# Shielded 2×2 SFP+ cage assembly with connectors

**Who and why**
- Makers of switches, routers and storage units need four SFP+ ports, two above two, as one unit.
- They press it into the host board in one stroke, without solder. Users swap modules by hand, under power.

**Volume, cost, maker**
- 200,000 a year; factory cost at most 7 US dollars.
- We are an interconnect firm with stamping, moulding, plating, machining, welding and assembly. Suppliers offer casting, etching, extrusion, cable and optics.

**Fixed interfaces (mm)**
- Ports (SFF-8432): 14.0 ±0.1 × 8.95 ±0.15, 48.8 deep; column pitch 14.25.
- Modules: 13.55 × 8.55, 47.5 from stop to rear. Belly post 2.65 wide, 2.6 long, 0.65 high, 2.5 behind the stop; the catch may be 5.1 wide.
- Card connection (SFF-8071): 20 contacts at 0.8; card 1.0 thick. Nose 11.2 wide, at most 5.4 high, starting 38.4 behind the mouth. Slot 9.4 × 1.3, 6 deep, centred 2.75 over the belly-side floor.
- Bezel: 1.0 sheet, cut-out 29.75 × 26.2; mouths stand 3.5 proud.
- Board: 1.57 or thicker, starting 8 behind the mouth. Plated holes 1.05 and 0.46 ±0.05, plain holes 1.55; we publish the positions.
- Two status lights a port, from host-board LEDs (0805, up to 1.0 high).

**Targets**
- Board room: 34 wide, 72 deep from the mouth. Mass: at most 50 g.
- A latched module holds at 90 N and gives by 170 N.
- Insertion at most 18 N, extraction at most 12.5 N; 100 matings.
- 10 Gb/s on 100 ohm pairs; 0.5 A a power contact at 3.3 V.
- Shielded and grounded to the bezel; no vent hole over 3 mm.
- 1.5 W a module, in host air at 1.5 m/s, with a 15 °C air rise.
- −40 to +85 °C; plastics UL 94 V-0.

## Design

**What the brief fixes**

Three loads size the parts: a 90 N pull on a latched module, 18 N from a card going in, and the press stroke that drives every pin. The bezel and the column pitch fix most of the outline.

**Fitting four ports in one cut-out**

1. **One shared wall between columns.** A 14.25 pitch less a 14.0 port leaves 0.25 mm. Two separate cages side by side would need two walls there, so a single 0.25 divider serves both columns.

2. **Folded sheet, not a casting.** The walls total about 8,700 mm². In 0.25 nickel silver that is 8,700 × 0.25 × 8.7 g/cm³ = 19 g. Zinc cast 0.8 thick would weigh about 47 g, leaving 3 g for everything else, and could not make the divider. Nickel silver is springy and does not rust at cut edges, so the cage needs no plating. That serves the cost aim.

3. **Rows belly to belly.** With 0.5 gaps to the bezel and 0.25 sheet, the height left between the rows is 26.2 − 1.0 − 0.5 − 17.9 = 6.8 mm. If both rows stood upright, the lower latch would have to drop under the lower floor. It needs 0.65 for the post plus 0.3 for its own strip, 0.95 in all, and the bezel edge is only 0.75 away. So the lower modules are inverted, and all four latches and the lights share the 6.8 band.

**Holding a module at 90 N, but not at 170 N**

4. **One U-shaped latch plate a column.** Its web closes the front of the band, and its legs form the ports' inner floors. The left plate is the right one upside down, so one die makes both. It is phosphor bronze, 0.3 thick, nickel plated.

5. **A sprung tongue with a window.** A 45° lip lets the post push the tongue aside; the tongue then springs back round the post. It stands 0.85 into the port and can swing far enough below the floor to clear the 0.65 post. It is 5.0 wide, with a 0.9 neck each side of the window. At 90 N the necks carry 90 / (2 × 0.9 × 0.3) = 167 MPa. The bar ahead of the window is the intended weak link, estimated to fold at about 140 N.

6. **Eight tabs a leg.** Two tabs fold over the outer wall and six enter the divider. Shared equally, 90 N puts 11 N on each 0.3 × 0.25 bearing edge, or 150 MPa. Two tabs alone would see 600 MPa.

**Eighty contacts, pressed in from above**

7. **Wafers, not loose contacts in a block.** The longest leg drops 20 mm and is 0.4 × 0.2 in section. Free between fixed ends it would buckle at about 3 N, too little to drive an eye into its hole. So four contacts are moulded into each 0.8 wafer, and ten wafers fill a housing at the card's pitch. Each wafer pushes on a collar just above every tail.

8. **Staggered tails.** Holes of 0.46 at 0.8 pitch would leave 0.34 of board between them. Odd and even wafers shift their tails 0.5 opposite ways, which leaves 0.82. The eyes are 0.56 wide, 0.05 to 0.15 over the hole.

9. **Beams for a 1.0 card.** Opposed crests stand about 0.1 apart, so each beam moves about 0.45. At an estimated 1.5 N/mm that gives 0.7 N. Upper and lower beams are joggled 0.2 opposite ways to meet the offset pads.

10. **PPS-GF40 for the dark plastics.** It is stiff and sold in V-0 grades. LCP fills thin walls more easily, but its resistance to soldering heat is not needed here, and PPS costs less.

**Shield, air and light**

11. **Separate spring fingers at the mouth.** Arches of 0.05 phosphor bronze stand 0.7 off the walls; the bezel at 0.5 presses them in by 0.2. Fingers cut from the 0.25 wall would be far stiffer. The strips are hooked over the rim and spot welded.

12. **Vents of 2.0 mm.** There are 33 in each side and 32 in the top.

13. **Light pipes through the band.** LEDs at the rear shine up polycarbonate legs, and 45° faces turn the light forward. Two arrows a port show at the web. A dark holder guides the heads and stops the tongues.

14. **A plastic bar behind the wafers.** It backs them, makes room for the rear LEDs, and locates in the walls, the rear cover and the board.

**How each family is made**

- Shell, divider, bottom plate, rear cover: progressive dies. Bends have a 0.25 inside radius; the clasps and top flanges have relief cuts beside them.
- Latch plates: progressive die, then nickel. The outer tabs fold at assembly on a 0.75 inside radius, because hard bronze needs a wide bend.
- Finger strips: slit, formed and plated before welding.
- Contacts: blanked flat, joggled, then plated with nickel all over, gold on the beams and tin on the tails.
- Wafers: moulded over their contacts, parted in the contact plane.
- Housings, holders, base: straight-pull moulds with 0.5° draft, and 3° where mould halves shut on each other.
- Light pipes: polished moulds, with a slide for the arrows.
- Bought in: strip, resin and plating chemicals. The LEDs belong to the host.

**Order of assembly**

1. Push ten wafers into each housing until they latch, then press in the light pipes.
2. Clip a holder into each latch plate.
3. Weld three finger strips to the shell and one to the bottom plate, before any plastic is near.
4. Set the latch plates on the divider. Spring the shell's sides over this core and fold the tabs.
5. Snap on the bottom plate and fold the divider's tab under it.
6. Slide in both connectors from the rear, then the base.
7. Snap in the rear cover and fold the last tab.
8. Gauge ports and tails; test continuity and light.

**Check against the brief**

- Ports, pitch, card slots, bezel: met at nominal size, with ports of 14.0 × 8.95 at 14.25, slots of 9.4 × 1.3, and a cage of 28.75 × 25.2 in the 29.75 × 26.2 cut-out. The finger strips' hooks take 0.05 of the ports' width and height at the mouth, within tolerance; to be gauged.
- Lights: two a port; brightness to be tested.
- Board room: met, 30.35 of 34 wide over the base's ends and 64.75 of 72 deep overall, from the light arrows' tips to the base's lugs.
- Mass: estimated at 40 g, which leaves 10 g for the heat sink that cooling needs; to be weighed.
- Latch, 90 to 170 N: to be tested. A set of about 0.05 is expected at 90 N. The fold estimate drops to 110 N on a post only 2.0 wide.
- Insertion and extraction: to be tested. Sliding friction is about 20 × 0.7 × 0.3 = 4 N, but the peak comes as the beams spread and the lip meets the post.
- 100 matings: to be tested. Clearing the post moves the tongue 1.5. A tongue of 9.65 from root to crest, with a rigid root, would take about 7 N for that. This gives 7 × 9.65 × 6 / (6.2 × 0.3²) ≈ 730 MPa, above the 650 MPa yield. So the tongue measures 11.5 from root to crest: for the same travel the stress falls with the square of the length, to 730 × (9.65 / 11.5)² ≈ 510 MPa. The price is a lighter press on the module, about 1 to 2 N, and a holder long enough to bear the root.
- 100 ohm pairs: to be tested. Air slots in the wafers tune the legs; the bare beams are untuned.
- Current: 0.5 A / (0.32 × 0.2) = 7.8 A/mm² beside the eye of a tail; heating to be tested.
- Vents: met, 2.0 mm where 3 is allowed.
- Shielding: to be tested. The floor stops at 48.8 and relies on the board's ground behind that. Plastic fills a notch of about 3.9 × 4.6 in each side.
- Cooling: not met on these sums; to be tested once changed. 6 W at a 15 °C rise needs 0.33 l/s. All 33 holes of one side pass only 0.16 l/s at 1.5 m/s, so the walls must shed the rest. That is 3 W or more, since modules stand before two of the three rows of holes, and wider holes would not clear them. The clear row alone passes 0.05 l/s, which carries about 1 W. To shed the other 5 W, the top and sides, about 4,800 mm² at some 20 W/m²K, must run about 50 °C over the host air. A module rated to 85 °C would then need host air under 35 °C. The cage needs a finned heat sink that also draws on the lower row; it isn't in the model yet and must be sized.
- Pressing in: to be tested. The cage pins are widest 1.53 below the board's face, barely inside a 1.57 board. Their eyes must move up, so that the plated hole grips them fully.
- Temperature: to be tested. V-0: not shown yet, since the rating depends on thickness; the PPS and the clear polycarbonate must both be bought in grades listed V-0 at their thinnest walls.
- Volume: 200,000 a year takes 4 million wafers and 16 million contacts; mould cavities and cycle times are still to be worked out.
- Cost: not costed. Bare nickel silver, PPS, one latch plate for both columns and one housing for both serve it.

I will not release the design until the changes above are made, the cost is worked out and the tests above are passed, cooling among them.

design.py (build123d, millimetres) builds the pieces and their assembly, and ends with product, the parts list, where each made piece names the folder of its shop programs. Its other words: bodies: what moves as one, the first standing still; joins: how the copies of a body hold; stops: copies that meet at the end of a range; order: each copy with the way it comes from, and how far; show: about six seconds of the product at work; stands: false if it is held, hung or bolted down; mounted: what a wall, door or bench holds; part_of: the larger machine; limbs: a latch, tab or flap that bends as part of its piece; yearly: how many are made in a year; spec: the ratings, loads, sizes and flows of such a product.

FILE: design.py
"""Stacked 2x2 SFP+ cage with press-fit connectors and light pipes.

x runs across and y from the mouth to the rear; z = 0 is the middle of the band between the rows.
"""
from math import cos, radians, sin, tan

from build123d import *


# Cage
T, BEND_R, PLAY, CUT, DRAFT = 0.25, 0.25, 0.1, 0.3, 0.5  # sheet, inner radius, clearance, relief cut, mould draft
SHUT_OFF = 3  # the lean of a window's edges where a mould's halves shut on each other
PORT_W, PORT_H, PORT_L = 14.0, 8.95, 48.8  # SFF-8432 cage
BAND, LENGTH, TOP_L, STANDOFF = 6.8, 64.25, 63.0, 0.3
PITCH = PORT_W + T
COLUMNS = (PITCH / 2, -PITCH / 2)
IN_W, IN_H = PORT_W + T / 2, BAND / 2 + PORT_H  # half sizes inside
OUT_W, OUT_H = IN_W + T, IN_H + T
BOARD, BACK = -OUT_H - STANDOFF, LENGTH - T
VENT_D, VENT_PITCH, VENTS = 2.0, 4.6, 11
SIDE_VENT_Y, SIDE_VENT_Z, TOP_VENT_Y, TOP_VENT_X = 12.0, 6.5, 12.8, 3.9
PIN_L, PIN_W, SHOULDER_W, PIN_PITCH = 3.05, 1.2, 2.0, 8.2  # for plated holes of 1.05
PIN_Y = [11.7 + i * PIN_PITCH for i in range(5)]
REAR_PIN_X, EYE = (-9.5, -3.2, 3.2, 9.5), (0.4, 1.4)
LIFT = PIN_L - BOARD

# Folded tabs, clasps and lances
TAB_W, TAB_L, TAB_END, SLOT_W = 1.5, 1.4, 0.5, 0.5
SLOT_SHIFT = (SLOT_W - T - PLAY) / 2  # a slot is wider on the side of the fold
TOP_TAB_Y = [y + dy for y in (14.7, 35.2, 51.6) for dy in (-1.65, 1.65)]
REAR_TAB_Z, FLOOR_TAB_Y = 6.5, 8.2
SIDE_TAB_R, SIDE_TAB_FOLD, SIDE_TAB_END = 0.75, 110, 0.6  # hard bronze takes a wide fold, and the tab's end comes back to the wall
SIDE_TAB_Y = {1: (12.4, 34.1), -1: (8.1, 29.4)}  # upper and lower leg of the right latch plate
INNER_TAB_Y = {leg: [9.5 + 1.4 * leg + 7 * i for i in range(6)] for leg in (1, -1)}  # these share the pull on a latch
CLASP_Y = [PIN_Y[i] + PIN_PITCH / 2 for i in (0, 2)]
CLASP_W, CLASP_TOP, FLARE_L, FLARE, FOOT_W = 4.4, -8.4, 0.7, 25, 0.8
LANCE_W, LANCE_L, LANCE_RISE = 1.4, 1.6, 12
CLASP_LANCE_Z, COVER_LANCE_Y = -11.0, 57.1
COVER_LANCE_X = [x + dx for x in COLUMNS for dx in (-3.5, 3.5)]
FLANGE_W, SIDE_FLANGE_L = 4.0, 3.6  # the rear cover's flanges under the top and along the side walls

# Latch plate
LATCH_T = 0.3  # heavier strip than the walls', since a tongue alone holds a module against 90 N
LATCH_R, LEG_W, LEG_Z = 2 * LATCH_T, PORT_W - PLAY, (BAND - LATCH_T) / 2
FRONT_Y = -0.175  # the web stands flush with the finger strips' hooks, so that a module stops on one plane
CATCH_Y, CATCH_W, CATCH_END = 2.15, 3.2, 5.65  # window for the post of SFF-8432, 2.65 x 2.6, 2.5 behind the stop
NECK = 0.9  # two necks beside the window carry the bar ahead of it, which folds at about 140 N, before the module's post breaks
TONGUE_W, TONGUE_ROOT = CATCH_W + 2 * NECK, 13.55  # SFF-8432: 5.1 wide at most at the latch; 11.5 from root to crest keeps the bronze under its yield
TONGUE_RISE, TONGUE_SWING = 0.9, 8.4  # it presses a module with about 1 to 2 N, and swings to 0.85 under the port's floor
TIP_Y, LIP_ANGLE, HEEL_Y = 1.15, 45, 8.5  # lips start behind the folds
NOTCH_W, WEB_H = 6.8, 3.7  # the openings reach two thicknesses past the folds
EAR_X, EAR_W, EAR_L = 5.2, 2.2, 1.6
GROUND_W, GROUND_ROOT, GROUND_RISE = 0.8, 9.5, 0.6  # sprung ground tabs beside the tongue
ARROW_X, ARROW, ARROW_R = (2.2, 5.1), 2.2, 0.15

# EMI fingers
FOIL, HOOK_L, CORNER = 0.05, 0.55, 0.9  # a bezel 0.5 off the walls presses the fingers in by 0.2
RIM_L, FINGER_GAP = 1.6, 0.45
FINGER_RISE, FINGER_R, KNEE_R, FINGER_LEG = 24, 3.8, 0.5, 0.7
TOP_FINGERS, TOP_FINGER_PITCH, SIDE_FINGERS, SIDE_FINGER_PITCH = 11, 2.6, 10, 2.5

# Connector to SFF-8071
NOSE_Y, NOSE_W, NOSE_H, NOSE_LEAD = 38.4, 11.2, 4.95, 0.3  # its back rises to 1.7 over the card, under a module's shoulder
CARD_W, CARD_H, CARD_L, CARD_Z, FUNNEL = 9.4, 1.3, 6.0, BAND / 2 + 2.75, 0.4
WALL, FACE_Y, HOOD_Y, POCKET_Z = 0.9, 50.3, 56.4, (CARD_Z - 1.75, BAND / 2 + NOSE_H)  # the pockets are open on a module's upper side
GROOVE_W, GROOVE_Y = 0.4, (39.5, 40.5)
POST_X, POST_L = (-5.2, 0), 2.5  # pegs that lead the tails to their holes, clear of the signal pairs

# Wafers
WAFERS, WAFER_T, WAFER_TOP, WAFER_BACK = 10, 0.8, IN_H - 1.0, 59.4
WAFER_X = [(i - (WAFERS - 1) / 2) * WAFER_T for i in range(WAFERS)]
STACK_W = WAFERS * WAFER_T + 2 * PLAY
KINDS = {"Odd": 1, "Even": -1}  # tails, tenons and latches of neighbours lie opposite ways, so a wafer fits only a place of its kind
TENON_Z, TENON_SHIFT, TENON_H = -10.6, 0.8, 1.0
ARM_Z, ARM_H, ARM_ROOT, ARM_GAP, BARB, BARB_L = 1.9, 0.8, 54.6, 0.4, 0.3, 1.0
BARB_ROOM = 0.15  # a barb clicks in with this room before its wafer meets the face wall
AIR_L, BRIDGE = 2.4, 0.8  # air slots bring a pair to 100 ohms; the bridges between them keep the legs from buckling

# Contacts
CONTACT_T, TRACE_W, TRACE_Z, CONTACT_R = 0.2, 0.4, 1.1, 0.8
BEAM = [(39.7, 0.65, 0.3), (41.2, 0, 0.38), (42.6, 0.5, 0.37), (50.9, 0.7, 0.8)]  # y, distance from the card's middle, depth: 0.7 N on a card of 1.0
JOG, JOG_Y = -WAFER_T / 4, (48.0, 49.0)  # SFF-8071: seen from the mouth, the pads on top of a card lie a quarter pitch to the left, those under it to the right
ROWS = {"A": (-1, -1), "B": (-1, 1), "C": (1, -1), "D": (1, 1)}  # port and side of the card, from the board up
ROW_Y, ROW_PITCH, STAGGER = 51.9, 2.0, 0.5  # the legs of a pair run side by side, and step apart only at the foot
FOOT_H, COLLAR_W, COLLAR_H = 2.2, 1.0, 0.5  # the wafer pushes on a collar just over each tail
TAIL_L, TAIL_W, TAIL_EYE = 1.8, 0.56, (0.24, 0.8)  # for plated holes of 0.46 +-0.05

# Light pipes and their holder
PIPE_W, PIPE_H, PIPE_R, HEAD, HEAD_Y, ARROW_L = 1.2, 1.4, 20, 2.0, (0.25, 5.2, 8.0), 0.5
PIPE_X, PIPE_Y, PIPE_JOG_Y, TIE = (4.65, 6.15), (61.1, 57.3), (12.0, 44.0), 1.0
LED_W, LED_L, LED_H = 2.0, 3.2, 1.2  # room on the board for an 0805 LED and its lands, lengthwise under each pipe
STUD_X, STUD_D, STUD_L, STUD_GRIP = 2.6, 1.1, 1.3, 0.1
HOLDER_Y, HOLDER_BACK, HOLDER_H, STOP_Z = 2.2, 14.35, BAND - 2 * LATCH_T, 2.3
CLIP_X, CLIP_W, CLIP_L, CLIP_ROOM = 5.0, 0.8, 1.6, 0.3  # the clips click in with this room before the fins meet the web

# Pipe base
KEY_Y, KEY_H, KEY_OUT = 60.4, 5.6, 0.8
PEG_D, PEG_L, PEG_LEAD, PEG_X, PEG_Y = 1.5, 2.9, 0.3, 13.6, 61.5  # for holes of 1.55
BASE_WALL, RAIL_H, LUG_W, LUG_L = 1.1, 1.0, 3.0, 0.5
BASE_TOP, BASE_FRONT = BOARD + KEY_H, WAFER_BACK + PLAY

LOW, START = (Align.CENTER, Align.MIN), (Align.MIN, Align.CENTER)
HANGING = (Align.CENTER, Align.CENTER, Align.MAX)


def across(y, way=-1):
    """The upright plane at depth y that faces the mouth (-1) or the rear (1)."""
    return Plane((0, y, 0), x_dir=(-way, 0, 0), z_dir=(0, way, 0))


def slant(point, length, angle):
    return point[0] + length * cos(radians(angle)), point[1] + length * sin(radians(angle))


def widen(line, t):
    """The face of width t about a line of straights and arcs."""
    with BuildSketch() as face:
        for edge in line.edges():
            left, right = ([round(edge @ u + (edge % u).cross(Vector(0, 0, side)), 6) for u in (0, 0.5, 1)] for side in (t / 2, -t / 2))
            with BuildLine():
                for points in (left, right):
                    if edge.geom_type == GeomType.LINE:
                        Line(points[0], points[2])
                    else:
                        ThreePointArc(points)
                Line(left[0], right[0])
                Line(left[2], right[2])
            make_face()
    return face.sketch


def strip(*points, t=T, r=BEND_R):
    """The section of a bent strip, from the corners of its middle line."""
    with BuildLine() as middle:
        FilletPolyline(*points, radius=r + t / 2)
    return widen(middle.wire(), t)


def needle(length, width, eye):
    """An eye-of-the-needle pin that hangs from the origin."""
    neck, belly, tip = (0.3 * width, -0.15 * length), (width / 2, -length / 2), (0.1 * width, -length)
    with BuildSketch() as pin:
        with BuildLine():
            Polyline((0, 0), (neck[0], 0), neck)
            ThreePointArc(neck, belly, tip)
            Line(tip, (0, -length))
            mirror(about=Plane.YZ)
        make_face()
        with Locations((0, belly[1])):
            Ellipse(eye[0] / 2, eye[1] / 2, mode=Mode.SUBTRACT)
    return pin.sketch


def board_pins(places):
    """Cage pins under a wall, each with a shoulder that stands on the board."""
    with BuildSketch() as pins, Locations([(u, BOARD) for u in places]):
        add(needle(PIN_L, PIN_W, EYE))
        Trapezoid(SHOULDER_W, STANDOFF + T, 55, rotation=180, align=(Align.CENTER, Align.MAX))
    return pins.sketch


def side_wall(length, top):
    """An upright wall with its pins, its vents and the notch for the pipe base."""
    with BuildSketch() as wall:
        with Locations((0, -IN_H)):
            Rectangle(length, IN_H + top, align=Align.MIN)
        add(board_pins(PIN_Y))
        with Locations((SIDE_VENT_Y, 0)), GridLocations(VENT_PITCH, SIDE_VENT_Z, VENTS, 3, align=START):
            Circle(VENT_D / 2, mode=Mode.SUBTRACT)
        with Locations((KEY_Y, BOARD)):
            Rectangle(length, KEY_H - RAIL_H, align=Align.MIN, mode=Mode.SUBTRACT)
    return wall.sketch


def tab(plane, folded, r=BEND_R, angle=90, end=TAB_L - 1.5 * T, t=T):
    """A tab that goes along the plane's y through the wall at its origin, and is then folded toward x."""
    start = min(0, 2 * T - r)
    with BuildLine() as middle:
        root = Line((0, start - T), (0, start))
        fold = JernArc(root @ 1, root % 1, r + t / 2, -angle)
        Line(fold @ 1, fold @ 1 + (fold % 1) * end)
    with BuildPart() as piece:
        with BuildSketch(plane):
            if folded:
                add(widen(middle.wire(), t))
            else:
                with Locations(root @ 0):
                    Rectangle(t, middle.wire().length, align=LOW)
        extrude(amount=TAB_W / 2, both=True)
    return piece.part


def lance(plane):
    """Cuts a barb free in the piece at hand and raises it; it points along x from its root at the plane's origin."""
    with Locations(plane):
        Box(LANCE_L + CUT, 2 * T, LANCE_W + 2 * CUT, align=(*START, Align.CENTER), mode=Mode.SUBTRACT)
    extrude(plane * strip((-T, 0), (T, 0), slant((T, 0), LANCE_L - T, LANCE_RISE)), LANCE_W / 2, both=True)


def make_shell():
    wall, roof = IN_W + T / 2, IN_H + T / 2
    with BuildPart() as shell:
        with BuildSketch(across(0, 1)):
            add(strip((-wall, -LIFT), (-wall, roof), (wall, roof), (wall, -LIFT)))
        extrude(amount=LENGTH)
        with BuildSketch(Plane.YZ):
            add(side_wall(LENGTH, OUT_H))
            with Locations([(y, BOARD) for y in CLASP_Y]):  # room for a clasp's bend, and a foot in its middle
                Rectangle(CLASP_W + 2 * CUT, STANDOFF + T + BEND_R, align=LOW, mode=Mode.SUBTRACT)
                Rectangle(FOOT_W, STANDOFF + T + BEND_R, align=LOW)
        extrude(amount=OUT_W, both=True, mode=Mode.INTERSECT)
        for side in (1, -1):
            with BuildSketch(Plane.YZ):  # slots for the latch plate's tabs
                with Locations([(y, side * (leg * LEG_Z - SLOT_SHIFT)) for leg in (1, -1) for y in SIDE_TAB_Y[leg]]):
                    Rectangle(TAB_W + 2 * PLAY, SLOT_W + LATCH_T - T)
            extrude(amount=side * OUT_W, mode=Mode.SUBTRACT)
            for y in CLASP_Y:
                lance(Plane((side * wall, y, CLASP_LANCE_Z), x_dir=(0, 0, 1), z_dir=(0, side, 0)))
        with BuildSketch(Plane.XY.offset(IN_H)):
            staggered = [(x, i * VENT_PITCH) for i in range(VENTS) for x in ((-TOP_VENT_X, TOP_VENT_X) if i % 2 else (0,))]
            with Locations([(x, TOP_VENT_Y) for x in COLUMNS]), Locations(staggered):
                Circle(VENT_D / 2)
            with Locations([(SLOT_SHIFT, y) for y in TOP_TAB_Y]):  # slots for the divider's tabs
                Rectangle(SLOT_W, TAB_W + 2 * PLAY)
            with Locations([(x, COVER_LANCE_Y) for x in COVER_LANCE_X]):  # windows for the rear cover's lances
                Rectangle(LANCE_W + CUT, LANCE_L + 2 * PLAY, align=LOW)
            with Locations([(x, TOP_L) for x in COVER_LANCE_X]):  # notches over its bends; between them the top lies on its edge
                Rectangle(FLANGE_W - 2 * CUT, LENGTH - TOP_L, align=LOW)
        extrude(amount=T, mode=Mode.SUBTRACT)
    return shell.part


def make_divider(folded=True):
    with BuildPart() as divider:
        with BuildSketch(Plane.YZ):
            add(side_wall(BACK, IN_H))
            with Locations([(y, z) for y in INNER_TAB_Y[1] + INNER_TAB_Y[-1] for z in (-LEG_Z, LEG_Z)]):
                Rectangle(TAB_W + 2 * PLAY, LATCH_T + PLAY, mode=Mode.SUBTRACT)  # slots for the latch plates
        extrude(amount=T / 2, both=True)
        add([tab(across(y).shift_origin((0, y, IN_H)), folded) for y in TOP_TAB_Y])
        add(tab(Plane((0, FLOOR_TAB_Y, -IN_H), x_dir=(1, 0, 0), z_dir=(0, 1, 0)), folded))
        add(tab(Plane((0, BACK, REAR_TAB_Z)), folded))
    return divider.part


def make_bottom_plate():
    clasp, floor, edges = OUT_W + T / 2, -IN_H - T / 2, (-OUT_W, OUT_W)
    with BuildPart() as plate:
        with BuildSketch(Plane.XY.offset(-OUT_H)):
            Rectangle(2 * OUT_W, PORT_L, align=LOW)
            with Locations([(x, y) for x in edges for y in PIN_Y]):  # notches for the shell's pins
                Rectangle(2 * (T + CUT), SHOULDER_W + CUT, mode=Mode.SUBTRACT)
            with Locations([(x, y) for x in edges for y in CLASP_Y]):  # reliefs beside the clasps
                Rectangle(2 * (T + CUT), PIN_PITCH, mode=Mode.SUBTRACT)
            with Locations([(0, y) for y in PIN_Y]):  # slots for the divider's pins
                Rectangle(T + PLAY, SHOULDER_W + 2 * PLAY, mode=Mode.SUBTRACT)
            with Locations((SLOT_SHIFT, FLOOR_TAB_Y)):  # slot for its tab
                Rectangle(SLOT_W, TAB_W + 2 * PLAY, mode=Mode.SUBTRACT)
        extrude(amount=T)
        for y in CLASP_Y:
            with BuildSketch(across(y)):
                add(strip((0.9 * IN_W, floor), (clasp, floor), (clasp, CLASP_TOP), slant((clasp, CLASP_TOP), FLARE_L, 90 - FLARE)))
                mirror(about=Plane.YZ)
            extrude(amount=CLASP_W / 2, both=True)
            with Locations([(x, y, CLASP_LANCE_Z) for x in (-clasp, clasp)]):  # window for the shell's lance
                Box(2 * T, LANCE_W + 2 * CUT, LANCE_L + PLAY, align=(Align.CENTER, *LOW), mode=Mode.SUBTRACT)
            with Locations([(x, y, floor) for x in edges]):  # opening for the wall's foot
                Box(2 * (T + CUT), FOOT_W + CUT, 2 * (T + CUT), mode=Mode.SUBTRACT)
    return plate.part


def make_rear_cover():
    """Its top edge takes the press through the shell's top, and its sprung side flanges close the corners"""
    wall, flange, side, top = BACK + T / 2, IN_H - T / 2, IN_W - T / 2, IN_H - BEND_R - 2 * T
    edge, knee = IN_W - BEND_R - T, (side, wall - SIDE_FLANGE_L)
    with BuildPart() as cover:
        with BuildSketch(across(LENGTH)):
            with Locations((0, -IN_H)):
                Rectangle(2 * edge, 2 * IN_H, align=LOW)
                Rectangle(2 * IN_W - PLAY, BASE_TOP + IN_H - CUT, align=LOW)
            add(board_pins(REAR_PIN_X))
            with Locations([(x, top) for x in COVER_LANCE_X]):  # reliefs beside the top flanges
                Rectangle(FLANGE_W + 2 * CUT, BAND, align=LOW, mode=Mode.SUBTRACT)
            with Locations((SLOT_SHIFT, REAR_TAB_Z)):  # slot for the divider's tab
                Rectangle(SLOT_W, TAB_W + 2 * PLAY, mode=Mode.SUBTRACT)
            with Locations([(x, BASE_TOP - WALL / 2) for x in COLUMNS]):  # windows for the pipe base's lugs
                Rectangle(LUG_W + 2 * PLAY, WALL + PLAY, mode=Mode.SUBTRACT)
        extrude(amount=T)
        with BuildSketch(Plane.XY.offset(BASE_TOP + PLAY)):
            add(strip((edge - T, wall), (side, wall), knee, slant(knee, FLARE_L, -90 - FLARE)))
            mirror(about=Plane.YZ)
        extrude(amount=top - BASE_TOP - PLAY)
        for x in COVER_LANCE_X:  # a flange slides in under the top and backs the housing
            with BuildSketch(Plane.YZ.offset(x)):
                add(strip((HOOD_Y + PLAY, flange), (wall, flange), (wall, top)))
            extrude(amount=FLANGE_W / 2, both=True)
            lance(Plane.YZ.offset(x).shift_origin((x, COVER_LANCE_Y, flange)))
    return cover.part


def arrow(x):
    """From left to right the arrows of a column point down, up, down, up."""
    half = ARROW / 2 if x in (-ARROW_X[0], ARROW_X[1]) else -ARROW / 2
    with BuildSketch() as shape:
        Polygon((x - half, -half), (x + half, -half), (x, half), align=None)
        fillet(shape.vertices(), ARROW_R)
    return shape.sketch


def mirrored(*points):
    """The face that these points and their mirror images across the y axis enclose."""
    with BuildSketch() as face:
        Polygon(*points, *[(-x, y) for x, y in reversed(points)], align=None)
    return face.sketch


def leaf(leg, rise, plan):
    """A spring in one leg: flat at its root, then a ramp into the port, and a lip that comes back to the floor."""
    z = leg * LEG_Z
    with BuildPart() as spring:
        with BuildSketch(Plane.YZ):
            add(strip((PORT_L, z), (HEEL_Y, z), (TIP_Y + rise / tan(radians(LIP_ANGLE)), z + leg * rise), (TIP_Y, z), t=LATCH_T, r=LATCH_R))
        extrude(amount=LEG_W / 2, both=True)
        extrude(plan, BAND, both=True, mode=Mode.INTERSECT)
    return spring.part


def make_latch_plate(folded=True):
    """The right one; the left is the same piece upside down. A module's post presses a tongue aside and drops into its window."""
    catch, web, ears = CATCH_W / 2, FRONT_Y + LATCH_T / 2, [(EAR_X, 0), (-EAR_X, 0)]
    with BuildSketch() as tongue:
        add(mirrored((TONGUE_W / 2, 0), (TONGUE_W / 2, CATCH_END), (NOTCH_W / 2 - CUT, TONGUE_ROOT)))
        add(mirrored((catch, CATCH_Y), (catch, CATCH_Y + CUT), (CUT, CATCH_END)), mode=Mode.SUBTRACT)
    with BuildSketch() as grounds, Locations(ears):
        Rectangle(GROUND_W, GROUND_ROOT, align=LOW)
    with BuildPart() as plate:
        with BuildSketch(Plane.YZ):
            add(strip((PORT_L, LEG_Z), (web, LEG_Z), (web, -LEG_Z), (PORT_L, -LEG_Z), t=LATCH_T, r=LATCH_R))
        extrude(amount=LEG_W / 2, both=True)
        with BuildSketch(across(FRONT_Y + LATCH_T)):
            add([arrow(side * x) for x in ARROW_X for side in (1, -1)])
        extrude(amount=LATCH_T, mode=Mode.SUBTRACT)
        for leg in (1, -1):
            with BuildSketch(Plane.XY.offset(leg * WEB_H / 2)):  # openings for the tongue and the ground tabs
                Rectangle(NOTCH_W, 2 * TONGUE_ROOT)
                with Locations(ears):
                    Rectangle(EAR_W, 2 * EAR_L)
                    Rectangle(GROUND_W + 2 * CUT, GROUND_ROOT, align=LOW)
                with Locations([(x, HOLDER_BACK - CLIP_L) for x in (CLIP_X, -CLIP_X)]):  # windows for the pipe holder's clips
                    Rectangle(CLIP_W + 2 * PLAY, CLIP_L + CLIP_ROOM, align=LOW)
                with Locations([(-LEG_W / 2, y) for y in INNER_TAB_Y[-leg]]):  # the other plate's tabs end here
                    Rectangle(2 * (TAB_END + PLAY), TAB_W + 2 * CUT)
            extrude(amount=leg * BAND, mode=Mode.SUBTRACT)
            with BuildSketch(Plane.XY.offset(leg * LEG_Z)) as tabs, Locations([(-LEG_W / 2, y) for y in INNER_TAB_Y[leg]]):
                Rectangle(2 * (T + TAB_END), TAB_W)  # pointed tabs through the divider
                chamfer(tabs.vertices(), CUT)
            extrude(amount=LATCH_T / 2, both=True)
            add([leaf(leg, TONGUE_RISE, tongue.sketch), leaf(leg, GROUND_RISE, grounds.sketch)])
            for y in SIDE_TAB_Y[leg]:
                wall = Plane((PORT_W / 2, y, leg * LEG_Z), x_dir=(0, 0, -1), z_dir=(0, -1, 0))
                add(tab(wall, folded, SIDE_TAB_R, SIDE_TAB_FOLD, SIDE_TAB_END, LATCH_T))
    return plate.part

def finger_strip(count, pitch, notch):
    """Arched fingers on a wall whose outer face is z = 0; the hook is notched for the walls that meet it inside."""
    with BuildLine() as middle:
        inner = Line((HOOK_L, -T - FOIL / 2), (0, -T - FOIL / 2))
        hook = JernArc(inner @ 1, inner % 1, (T + FOIL) / 2, -180)
        run = Line(hook @ 1, (RIM_L, FOIL / 2))
        knee, arch, toe = (KNEE_R, FINGER_RISE, FINGER_LEG), (FINGER_R, -2 * FINGER_RISE, FINGER_LEG), (KNEE_R, FINGER_RISE, CUT)
        for radius, angle, length in (knee, arch, toe):
            bend = JernArc(run @ 1, run % 1, radius, angle)
            run = Line(bend @ 1, bend @ 1 + (bend % 1) * length)
    with BuildPart() as fingers:
        with BuildSketch(Plane.YZ):
            add(widen(middle.wire(), FOIL))
        extrude(amount=(count * pitch - FINGER_GAP) / 2, both=True)
        with BuildSketch(), Locations((0, RIM_L - CUT)), GridLocations(pitch, 0, count - 1, 1):
            SlotOverall(2 * FINGER_R, FINGER_GAP, rotation=90, align=START)
        extrude(amount=BAND, both=True, mode=Mode.SUBTRACT)
        for x, width in ((0, notch), (count * pitch / 2, CORNER), (-count * pitch / 2, CORNER)):
            with Locations((x, 0, 0)):
                Box(width, 2 * HOOK_L, 2 * T, align=HANGING, mode=Mode.SUBTRACT)
                Box(width, 2 * T, 2 * T, mode=Mode.SUBTRACT)
    return fingers.part


def make_top_finger_strip():
    return finger_strip(TOP_FINGERS, TOP_FINGER_PITCH, T + CUT)


def make_side_finger_strip():
    return finger_strip(SIDE_FINGERS, SIDE_FINGER_PITCH, BAND + CUT)


def elbow(row):
    """Where a contact turns down to the board: y and z."""
    port, side = ROWS[row]
    return ROW_Y + list(ROWS).index(row) * ROW_PITCH, port * CARD_Z + side * TRACE_Z


def make_contact(kind, row):
    """Tapered beam, leg, collar and tail in one blank, the beam joggled over its pad"""
    port, side = ROWS[row]
    y, z = elbow(row)
    tail = y + KINDS[kind] * STAGGER
    with BuildPart() as contact:
        with BuildSketch(Plane.YZ) as blank:
            inner, outer = ([(u, port * CARD_Z + side * (gap + k * depth)) for u, gap, depth in BEAM] for k in (0, 1))
            Polygon(*(inner + outer[::-1])[::side], align=None)
            fillet(blank.vertices().sort_by(Axis.X)[2:-2], CONTACT_R)
            foot = (y, BOARD + FOOT_H), (tail, BOARD + FOOT_H - 2 * STAGGER), (tail, BOARD)
            add(strip((FACE_Y, z), (y, z), *foot, t=TRACE_W, r=TRACE_W))
            with Locations((tail, BOARD)):
                Rectangle(COLLAR_W, COLLAR_H, align=LOW)
                add(needle(TAIL_L, TAIL_W, TAIL_EYE))
        extrude(amount=WAFER_T, both=True)
        with BuildSketch():
            add(strip((side * JOG, NOSE_Y), (side * JOG, JOG_Y[0]), (0, JOG_Y[1]), (0, WAFER_BACK), t=CONTACT_T, r=2 * CONTACT_T))
        extrude(amount=LIFT, both=True, mode=Mode.INTERSECT)
    return contact.part


def make_wafer(kind):
    """A plate moulded over four contacts; a tenon sets its tails true in the housing, and a barbed arm latches it there"""
    way, catch = KINDS[kind], PORT_L - BARB_ROOM
    tip = catch - BARB_L
    arm = [(ARM_ROOT, 0), (ARM_ROOT, ARM_H), (tip, ARM_H), (tip, BARB), (catch - 2 * PLAY, -BARB), (catch, -BARB), (catch, 0)]
    with BuildPart() as wafer:
        with BuildSketch(Plane.YZ) as outline:
            with Locations((FACE_Y, BOARD)):
                Rectangle(WAFER_BACK - FACE_Y, WAFER_TOP - BOARD, align=Align.MIN)
            with Locations((PORT_L, TENON_Z + way * TENON_SHIFT)):
                Rectangle(FACE_Y - PORT_L, TENON_H, align=START)
            fillet(outline.vertices().filter_by(lambda corner: corner.X != FACE_Y), CUT)
            with Locations((FACE_Y, way * (ARM_Z + ARM_H / 2))):
                Rectangle(2 * (ARM_ROOT - FACE_Y), ARM_H + 2 * ARM_GAP, mode=Mode.SUBTRACT)
            Polygon(*[(y, way * (ARM_Z + z)) for y, z in arm[::way]], align=None)
            for y, z in map(elbow, ROWS):  # air slots along each leg and run, where the mould grips the contacts
                for angle, length in ((-90, z - BOARD - FOOT_H), (180, y - BEAM[-1][0])):
                    with Locations([slant((y, z), (i + 0.5) * (AIR_L + BRIDGE) + BRIDGE / 2, angle) for i in range(int(length / (AIR_L + BRIDGE)))]):
                        SlotOverall(AIR_L, TRACE_W, rotation=angle, mode=Mode.SUBTRACT)
        extrude(amount=WAFER_T / 2, both=True)
        add([make_contact(kind, row) for row in ROWS], mode=Mode.SUBTRACT)
    return wafer.part


def lean_backs():
    """Trims the piece at hand to the noses' backs, which fall toward the mouth"""
    for roll in (0, 180):
        split(bisect_by=Plane(Rot(0, roll, 0) * Location((0, PORT_L, POCKET_Z[1]), (SHUT_OFF, 0, 0))), keep=Keep.BOTTOM)


def beam_rooms():
    """What is cored out of the noses from behind: a pocket that widens to the rear, the card slot's middle, and a groove for each beam's tip"""
    low, high = POCKET_Z
    corner = (WAFERS * WAFER_T / 2, GROOVE_Y[0])
    with BuildPart() as rooms:
        with BuildSketch(across(FACE_Y)), GridLocations(0, low + high, 1, 2):
            Rectangle(NOSE_W, high - low + 2 * PLAY)
        extrude(amount=FACE_Y - GROOVE_Y[1], taper=DRAFT)
        with BuildSketch(across(GROOVE_Y[1])), GridLocations(0, 2 * CARD_Z, 1, 2):
            Rectangle(CARD_W, CARD_H)
        extrude(amount=GROOVE_Y[1] - GROOVE_Y[0])
        extrude(mirrored(corner, slant(corner, PORT_L, 90 - SHUT_OFF)), IN_H, both=True, mode=Mode.INTERSECT)
        for port, side in ROWS.values():
            with BuildSketch(Plane.XY.offset(port * CARD_Z + side * CARD_H / 2)), Locations([(x + side * JOG, GROOVE_Y[0]) for x in WAFER_X]):
                Rectangle(GROOVE_W, GROOVE_Y[1] - GROOVE_Y[0], align=LOW)
            extrude(amount=port * (POCKET_Z[port == side] - CARD_Z) - side * CARD_H / 2)
        lean_backs()
    return rooms.part


def make_connector_housing():
    """Two noses with card slots on a face wall, and a hood for the wafers"""
    height, ports = IN_H - BOARD, [(0, CARD_Z), (0, -CARD_Z)]  # the press pushes on its roof through the cage's top
    with BuildPart() as housing:
        with BuildSketch(across(PORT_L)), GridLocations(0, BAND + NOSE_H + PLAY, 1, 2):  # noses
            Rectangle(NOSE_W, NOSE_H - PLAY)
        extrude(amount=PORT_L - NOSE_Y, taper=DRAFT)
        lean_backs()
        with BuildSketch(across(PORT_L)), Locations((0, BOARD)):  # face wall
            Rectangle(PORT_W - 2 * PLAY, height, align=LOW)
        extrude(amount=PORT_L - FACE_Y)
        with BuildSketch(across(FACE_Y, 1)):  # hood, slotted behind the pockets
            with Locations((0, BOARD)):
                Rectangle(STACK_W + 2 * WALL, height, align=LOW)
                Rectangle(STACK_W, WAFER_TOP - BOARD, align=LOW, mode=Mode.SUBTRACT)
            with GridLocations(0, sum(POCKET_Z), 1, 2):
                Rectangle(PORT_W, POCKET_Z[1] - POCKET_Z[0] + 3 * PLAY, mode=Mode.SUBTRACT)
        extrude(amount=HOOD_Y - FACE_Y, taper=DRAFT)
        rims = housing.faces().group_by(Axis.Y)[0].edges().sort_by(Axis.Z)
        chamfer([rims[0], rims[-1]], NOSE_LEAD)
        with BuildSketch(across(NOSE_Y)), Locations(ports):  # card slots
            Rectangle(CARD_W, CARD_H)
        extrude(amount=-CARD_L, mode=Mode.SUBTRACT)
        chamfer([edge for face in housing.faces().group_by(Axis.Y)[0] for edge in face.inner_wires().edges()], FUNNEL)
        add(beam_rooms(), mode=Mode.SUBTRACT)
        with BuildSketch(across(PORT_L)):
            for first, way in enumerate(KINDS.values()):  # windows for each wafer's tenon and latch
                with Locations([(x, 0) for x in WAFER_X[first::2]]):
                    with Locations((0, TENON_Z + way * TENON_SHIFT)):
                        Rectangle(WAFER_T, TENON_H)
                    with Locations((0, way * (ARM_Z + (ARM_H + ARM_GAP) / 2))):
                        Rectangle(WAFER_T + PLAY, ARM_H + ARM_GAP)
            with Locations((STUD_X, -PIPE_H / 2), (-STUD_X, -PIPE_H / 2)):  # holes for the light pipes' studs
                Circle((STUD_D - STUD_GRIP) / 2)
        extrude(amount=PORT_L - FACE_Y, mode=Mode.SUBTRACT)
        with BuildSketch(across(PORT_L)), GridLocations(WAFERS * WAFER_T + PORT_W, 0, 2, 1):  # ways for the light pipes
            Rectangle(PORT_W, PIPE_H + PLAY)
        extrude(amount=PORT_L - HOOD_Y, mode=Mode.SUBTRACT)
        with Locations([(x, (PORT_L + FACE_Y) / 2, BOARD) for x in POST_X]):
            Cylinder(PEG_D / 2, POST_L, align=HANGING)
        chamfer(housing.edges().group_by(Axis.Z)[0], PEG_LEAD)
    return housing.part


def make_light_pipes(side):
    """The inner and the outer pipe of one side of a column, tied together and studded to the housing."""
    with BuildPart() as pipes:
        for front, rear, end in zip(ARROW_X, PIPE_X, PIPE_Y):
            front, rear = side * front, side * rear
            with BuildSketch():
                add(strip((front, HEAD_Y[-1]), (front, PIPE_JOG_Y[0]), (rear, PIPE_JOG_Y[1]), (rear, end + PIPE_H / 2), t=PIPE_W, r=PIPE_R))
            extrude(amount=PIPE_H / 2, both=True)
            with BuildSketch(Plane((rear, end, -PIPE_H / 2), x_dir=(1, 0, 0), z_dir=(0, 0, -1))):  # leg down to the board's LED
                Rectangle(PIPE_W, PIPE_H)
            extrude(amount=-BOARD - LED_H - PIPE_H / 2, taper=DRAFT)
            with Locations(Location((rear, end, 0), (45, 0, 0))):  # the mirror face that turns the light
                Box(PIPE_W, 2 * PIPE_H, 2 * PIPE_H, align=(*LOW, Align.CENTER), mode=Mode.SUBTRACT)
            for y, size in zip(HEAD_Y, ((HEAD, HEAD), (HEAD, HEAD), (PIPE_W, PIPE_H))):
                with BuildSketch(across(y)), Locations((front, 0)):
                    Rectangle(*size)
            loft(ruled=True)
            with BuildSketch(across(HEAD_Y[0])):
                add(arrow(front))
                offset(amount=-PLAY)
            extrude(amount=ARROW_L)
        with BuildSketch(Plane.XY.offset(-PIPE_H / 2)):  # tie bars
            for (inner, outer), y in ((ARROW_X, HEAD_Y[-1] + TIE), (PIPE_X, PORT_L - TIE)):
                with Locations((side * (inner + outer) / 2, y)):
                    Rectangle(outer - inner, TIE, align=LOW)
        extrude(amount=TIE)
        with Locations((side * (STUD_X + PIPE_X[0] - STUD_D) / 2, PORT_L - TIE / 2, -PIPE_H / 2)):  # a lug that bears on the housing's face
            Box(PIPE_X[0] - STUD_X + STUD_D / 2, TIE, STUD_D + 2 * PLAY)
        with BuildSketch(across(PORT_L)), Locations((side * STUD_X, -PIPE_H / 2)):
            Circle(STUD_D / 2)
        extrude(amount=-STUD_L)
        chamfer(pipes.edges().filter_by(GeomType.CIRCLE).sort_by(Axis.Y)[-1], 2 * PLAY)
    return pipes.part


def pipe_ways():
    """What is cored out of the pipe holder from behind: a way and a funnel for each pair, and a hole for each head"""
    pair = ARROW_X[1] - ARROW_X[0] + HEAD + PLAY
    with BuildPart() as ways:
        with BuildSketch(across(HEAD_Y[1])), Locations([(side * x, 0) for x in ARROW_X for side in (1, -1)]):
            Rectangle(HEAD + PLAY, HEAD + PLAY)
        extrude(amount=HEAD_Y[1] - FRONT_Y)
        with BuildSketch(across(HEAD_Y[1])), GridLocations(sum(ARROW_X), 0, 2, 1):
            Rectangle(pair + 2 * FUNNEL, HEAD + PLAY + 2 * FUNNEL)
        extrude(amount=2 * FUNNEL, taper=FLARE)
        with BuildSketch(across(HEAD_Y[1], 1)), GridLocations(PORT_W + sum(ARROW_X) - pair - 2 * FUNNEL, 0, 2, 1):
            Rectangle(PORT_W, HEAD + PLAY + 2 * FUNNEL)
        extrude(amount=HOLDER_BACK - HEAD_Y[1], taper=-SHUT_OFF)
    return ways.part


def make_pipe_holder():
    """A block clipped into the latch plate: it leads the pipes to their arrows, bears the tongues' roots and stops their tips"""
    with BuildPart() as holder:
        with BuildSketch(across(HOLDER_BACK)):
            Rectangle(LEG_W, HOLDER_H)
        extrude(amount=HOLDER_BACK - TONGUE_ROOT)
        with BuildSketch(across(TONGUE_ROOT)):
            Rectangle(LEG_W, HOLDER_H)
            with GridLocations(0, 2 * (STOP_Z + PLAY) + BAND, 1, 2):
                Rectangle(NOTCH_W, BAND, mode=Mode.SUBTRACT)
        extrude(amount=TONGUE_ROOT - HOLDER_Y, taper=DRAFT)
        with BuildSketch(across(HOLDER_Y)):  # fins that part the pipes' light and bear on the web
            Rectangle(2 * ARROW_X[1], HEAD)
        extrude(amount=HOLDER_Y - FRONT_Y - LATCH_T)
        for x in (CLIP_X, -CLIP_X):  # ramped clips
            with BuildSketch(Plane.YZ.offset(x)):
                Polygon((HOLDER_BACK - CLIP_L, HOLDER_H / 2 - PLAY), (HOLDER_BACK, HOLDER_H / 2 - PLAY), (HOLDER_BACK, BAND / 2), (HOLDER_BACK - 2 * CUT, BAND / 2), align=None)
                mirror(about=Plane.XZ)
            extrude(amount=CLIP_W / 2, both=True)
        add(pipe_ways(), mode=Mode.SUBTRACT)
    return holder.part


def base_pockets():
    """What is cored out of the pipe base from above, and the grooves that hold the lower edges of the walls"""
    with BuildPart() as pockets:
        with BuildSketch(Plane.XY.offset(BASE_TOP)), Locations([(x, BASE_FRONT + BASE_WALL) for x in COLUMNS]):
            RectangleRounded(2 * (PIPE_X[0] - BASE_WALL) - LED_W, BACK - BASE_FRONT - 2 * BASE_WALL, CUT, align=LOW)
        extrude(amount=BASE_WALL - KEY_H, taper=DRAFT)
        with Locations([(x, KEY_Y, BASE_TOP) for x in (-PITCH, 0, PITCH)]):
            Box(T + PLAY, BACK - KEY_Y, RAIL_H, align=(*LOW, Align.MAX))
    return pockets.part


def make_pipe_base():
    """A bar behind both connectors, with a bay round each rear LED, and a key block and a board peg at each end."""
    with BuildPart() as base:
        with BuildSketch(Plane.XY.offset(BASE_TOP)) as plan:
            with Locations((0, KEY_Y)):
                Rectangle(2 * (OUT_W + KEY_OUT), BACK - KEY_Y, align=LOW)
            with Locations([(x, BASE_FRONT) for x in COLUMNS]):  # blocks that back the wafers
                Rectangle(2 * PIPE_X[0], BACK - BASE_FRONT, align=LOW)
            with Locations([(x + side * PIPE_X[0], PIPE_Y[0]) for x in COLUMNS for side in (1, -1)]):
                Rectangle(LED_W, LED_L, mode=Mode.SUBTRACT)
            fillet(plan.vertices(), CUT)
        extrude(amount=-KEY_H, taper=DRAFT)
        add(base_pockets(), mode=Mode.SUBTRACT)
        with Locations([(x, BACK, BASE_TOP) for x in COLUMNS]):  # lugs for the rear cover
            Box(LUG_W, 2 * LUG_L, WALL, align=HANGING)
        with Locations((PEG_X, PEG_Y, BOARD), (-PEG_X, PEG_Y, BOARD)):
            Cylinder(PEG_D / 2, PEG_L, align=HANGING)
        chamfer(base.edges().group_by(Axis.Z)[0], PEG_LEAD)
    return base.part


def at(x=0, z=0, roll=0):
    return Location((x, 0, LIFT + z), (0, roll, 0))


if __name__ == "__main__":
    latch_plate, top_strip, side_strip = make_latch_plate(), make_top_finger_strip(), make_side_finger_strip()
    housing, holder, left_pipes, right_pipes = make_connector_housing(), make_pipe_holder(), make_light_pipes(-1), make_light_pipes(1)
    odd, even = ([at(x + dx) for x in COLUMNS for dx in WAFER_X[first::2]] for first in (0, 1))
    assembly = Compound(children=[
        at() * make_shell(),  # Shell-1
        at() * make_divider(),  # Divider-1
        at() * make_bottom_plate(),  # Bottom plate-1
        at() * make_rear_cover(),  # Rear cover-1
        at(COLUMNS[0]) * latch_plate,  # Latch plate-1
        at(COLUMNS[1], roll=180) * latch_plate,  # Latch plate-2
        *[at(0, OUT_H), at(0, -OUT_H, 180)] * top_strip,  # Top finger strip
        *[at(OUT_W, 0, 90), at(-OUT_W, 0, -90)] * side_strip,  # Side finger strip
        *[at(x) * housing for x in COLUMNS],  # Connector housing
        *odd * make_wafer("Odd"),  # Odd wafer
        *odd * make_contact("Odd", "A"),  # Odd contact A
        *odd * make_contact("Odd", "B"),  # Odd contact B
        *odd * make_contact("Odd", "C"),  # Odd contact C
        *odd * make_contact("Odd", "D"),  # Odd contact D
        *even * make_wafer("Even"),  # Even wafer
        *even * make_contact("Even", "A"),  # Even contact A
        *even * make_contact("Even", "B"),  # Even contact B
        *even * make_contact("Even", "C"),  # Even contact C
        *even * make_contact("Even", "D"),  # Even contact D
        *[at(x) * left_pipes for x in COLUMNS],  # Left light pipes
        *[at(x) * right_pipes for x in COLUMNS],  # Right light pipes
        *[at(x) * holder for x in COLUMNS],  # Pipe holder
        at() * make_pipe_base(),  # Pipe base-1
    ])

CAGE = {"material": "nickel silver", "finish": "nickel silver"}  # the strip is hard rolled and needs no plating
SPRING = {"material": "phosphor bronze", "finish": "nickel"}  # fine-grained CuSn8 in spring temper, with a yield of 650 MPa
CONTACT = {"material": "phosphor bronze", "finish": "gold"}  # the same bronze; the beams are gilded and the tails tinned
RESIN = {"material": "PPS-GF40", "finish": "#20242a plastic"}
PIECES = {
    "Shell": CAGE, "Divider": {**CAGE, "set": True}, "Bottom plate": CAGE, "Rear cover": CAGE, "Latch plate": {**SPRING, "set": True},
    **{f"{side} finger strip": {**SPRING, "flexible": True} for side in ("Top", "Side")},
    "Connector housing": RESIN, "Pipe holder": RESIN, "Pipe base": {**RESIN, "finish": "#46545f plastic"},
    **{f"{kind} wafer": RESIN for kind in KINDS},
    **{f"{kind} contact {row}": CONTACT for kind in KINDS for row in ROWS},
    **{f"{side} light pipes": {"material": "PC", "finish": "clear"} for side in ("Left", "Right")},
}
MOULDED_IN = {f"{kind} wafer-{i}": [f"{kind} contact {row}-{i}" for row in ROWS] for i in range(1, WAFERS + 1) for kind in KINDS}
# Each latch: its column, its row, and the leg of the plate that it is cut from
LATCHES = {"upper right latch": (1, 1, 1), "upper left latch": (2, 1, -1), "lower right latch": (1, -1, -1), "lower left latch": (2, -1, 1)}
RIGHT, LEFT, REAR, FRONT, ABOVE, BELOW = [1, 0, 0], [-1, 0, 0], [0, 1, 0], [0, -1, 0], [0, 0, 1], [0, 0, -1]


def put(copy, way, travel=10):
    return {"put": [copy], "from": way, "travel": travel}


def connector(n):
    """The steps that build the connector of column n, with its light pipes."""
    wafers = list(MOULDED_IN)[(n - 1) * WAFERS:n * WAFERS]
    return [
        # a wafer is moulded round its contacts, not pushed over them
        *[{"group": f"moulded {wafer}", "steps": [put(copy, RIGHT) for copy in (*MOULDED_IN[wafer], wafer)]} for wafer in wafers],
        {"group": f"connector {n}", "steps": [
            {"put": [f"Connector housing-{n}"]}, *[put(f"@moulded {wafer}", REAR, 20) for wafer in wafers],
            *[{"put": [f"{name} light pipes-{n}"], "path": [[0, -FACE_Y + PORT_L, 0], [side * PORT_W, 0, 0]]} for name, side in (("Left", -1), ("Right", 1))]]},
        {"group": f"latch {n}", "steps": [{"put": [f"Latch plate-{n}"]}, put(f"Pipe holder-{n}", REAR, 50)]},
    ]


product = {
    "name": "2x2 SFP+ cage assembly",
    "yearly": 200000,
    "part_of": "network switch",
    "stands": False,
    "mounted": ["Shell-1", "Divider-1", "Rear cover-1"],  # by their pins; the board also grips the 80 tails and takes the pegs
    "pieces": {name: {"folder": name.lower().replace(" ", "_"), **kind} for name, kind in PIECES.items()},
    "bodies": {"cage": ["Shell-1"]},
    "joins": [
        # stake: tabs go through slots and are folded over, not upset; the latch plates also bear on the divider by straight tabs
        ["Divider-1", "Shell-1", "stake"], ["Divider-1", "Bottom plate-1", "stake"], ["Divider-1", "Rear cover-1", "stake"],
        ["Latch plate-1", "Shell-1", "stake"], ["Latch plate-2", "Shell-1", "stake"],
        ["Bottom plate-1", "Shell-1", "snap"], ["Rear cover-1", "Shell-1", "snap"],  # lances in windows, one sheet deep
        ["Top finger strip-1", "Shell-1", "weld"], ["Top finger strip-2", "Bottom plate-1", "weld"],  # the second lies underneath
        ["Side finger strip-1", "Shell-1", "weld"], ["Side finger strip-2", "Shell-1", "weld"],  # laser spots on all four rims, not seams
        *[[wafer, contact, "overmould"] for wafer, contacts in MOULDED_IN.items() for contact in contacts],
        *[[wafer, f"Connector housing-{i // WAFERS + 1}", "snap"] for i, wafer in enumerate(MOULDED_IN)],
        *[[f"{side} light pipes-{n}", f"Connector housing-{n}", "press"] for side in ("Left", "Right") for n in (1, 2)],
        *[[f"Pipe holder-{n}", f"Latch plate-{n}", "snap"] for n in (1, 2)],  # the plate's legs spring apart over the clips
    ],
    "limbs": [
        {"name": name, "of": f"Latch plate-{n}", "range": [0, TONGUE_SWING],
         "at": [COLUMNS[n - 1], TONGUE_ROOT, LIFT + row * LEG_Z], "axis": [row, 0, 0],
         "box": [[PLAY - NOTCH_W / 2, 0, leg * LEG_Z - 1.3], [NOTCH_W / 2 - PLAY, TONGUE_ROOT, leg * LEG_Z + 1.3]]}
        for name, (n, row, leg) in LATCHES.items()
    ],
    "stops": [{"joint": name, "at": TONGUE_SWING, "between": [name, f"Pipe holder-{n}"]} for name, (n, _, _) in LATCHES.items()],

    "order": [
        *connector(1), *connector(2),
        # the finger strips are hooked on and welded before any plastic is near
        {"group": "shell", "steps": [{"put": ["Shell-1"]}, *[put(copy, FRONT) for copy in ("Top finger strip-1", "Side finger strip-1", "Side finger strip-2")]]},
        {"group": "floor", "steps": [{"put": ["Bottom plate-1"]}, put("Top finger strip-2", FRONT)]},
        {"put": ["Divider-1"]}, put("@latch 1", RIGHT), put("@latch 2", LEFT),
        put("@shell", ABOVE, 35),  # its sides are sprung open by 2 over the straight tabs, which are then folded
        put("@floor", BELOW),
        put("@connector 1", REAR, 70), put("@connector 2", REAR, 70), put("Pipe base-1", REAR), put("Rear cover-1", REAR),
    ],
    "show": [
        *[{"move": {name: angle}, "seconds": 0.6} for name in LATCHES for angle in (TONGUE_SWING, 0)],
        {"light": True, "seconds": 1.2},  # the light comes from LEDs on the host board
    ],
    "spec": {
        "mates": [["Shell-1", "SFP cage"]],
        "size": [2 * (OUT_W + KEY_OUT), LENGTH, None],
        "volts": 3.3,
        "amps": {f"{kind} contact {row}-3": 0.5 for kind in KINDS for row in "AD"},  # the power pins, 15 and 16
        "loads": [
            # SFF-8432: a latched module pulls at the window's front edge, and draws the tongue straight
            {"on": "Latch plate-1", "newtons": 90, "way": FRONT, "at": [COLUMNS[0], CATCH_Y, LIFT + LEG_Z + TONGUE_RISE]},
            {"on": "Connector housing-1", "newtons": 18, "way": REAR, "at": [COLUMNS[0], NOSE_Y, LIFT + CARD_Z]},
        ],
    },
}
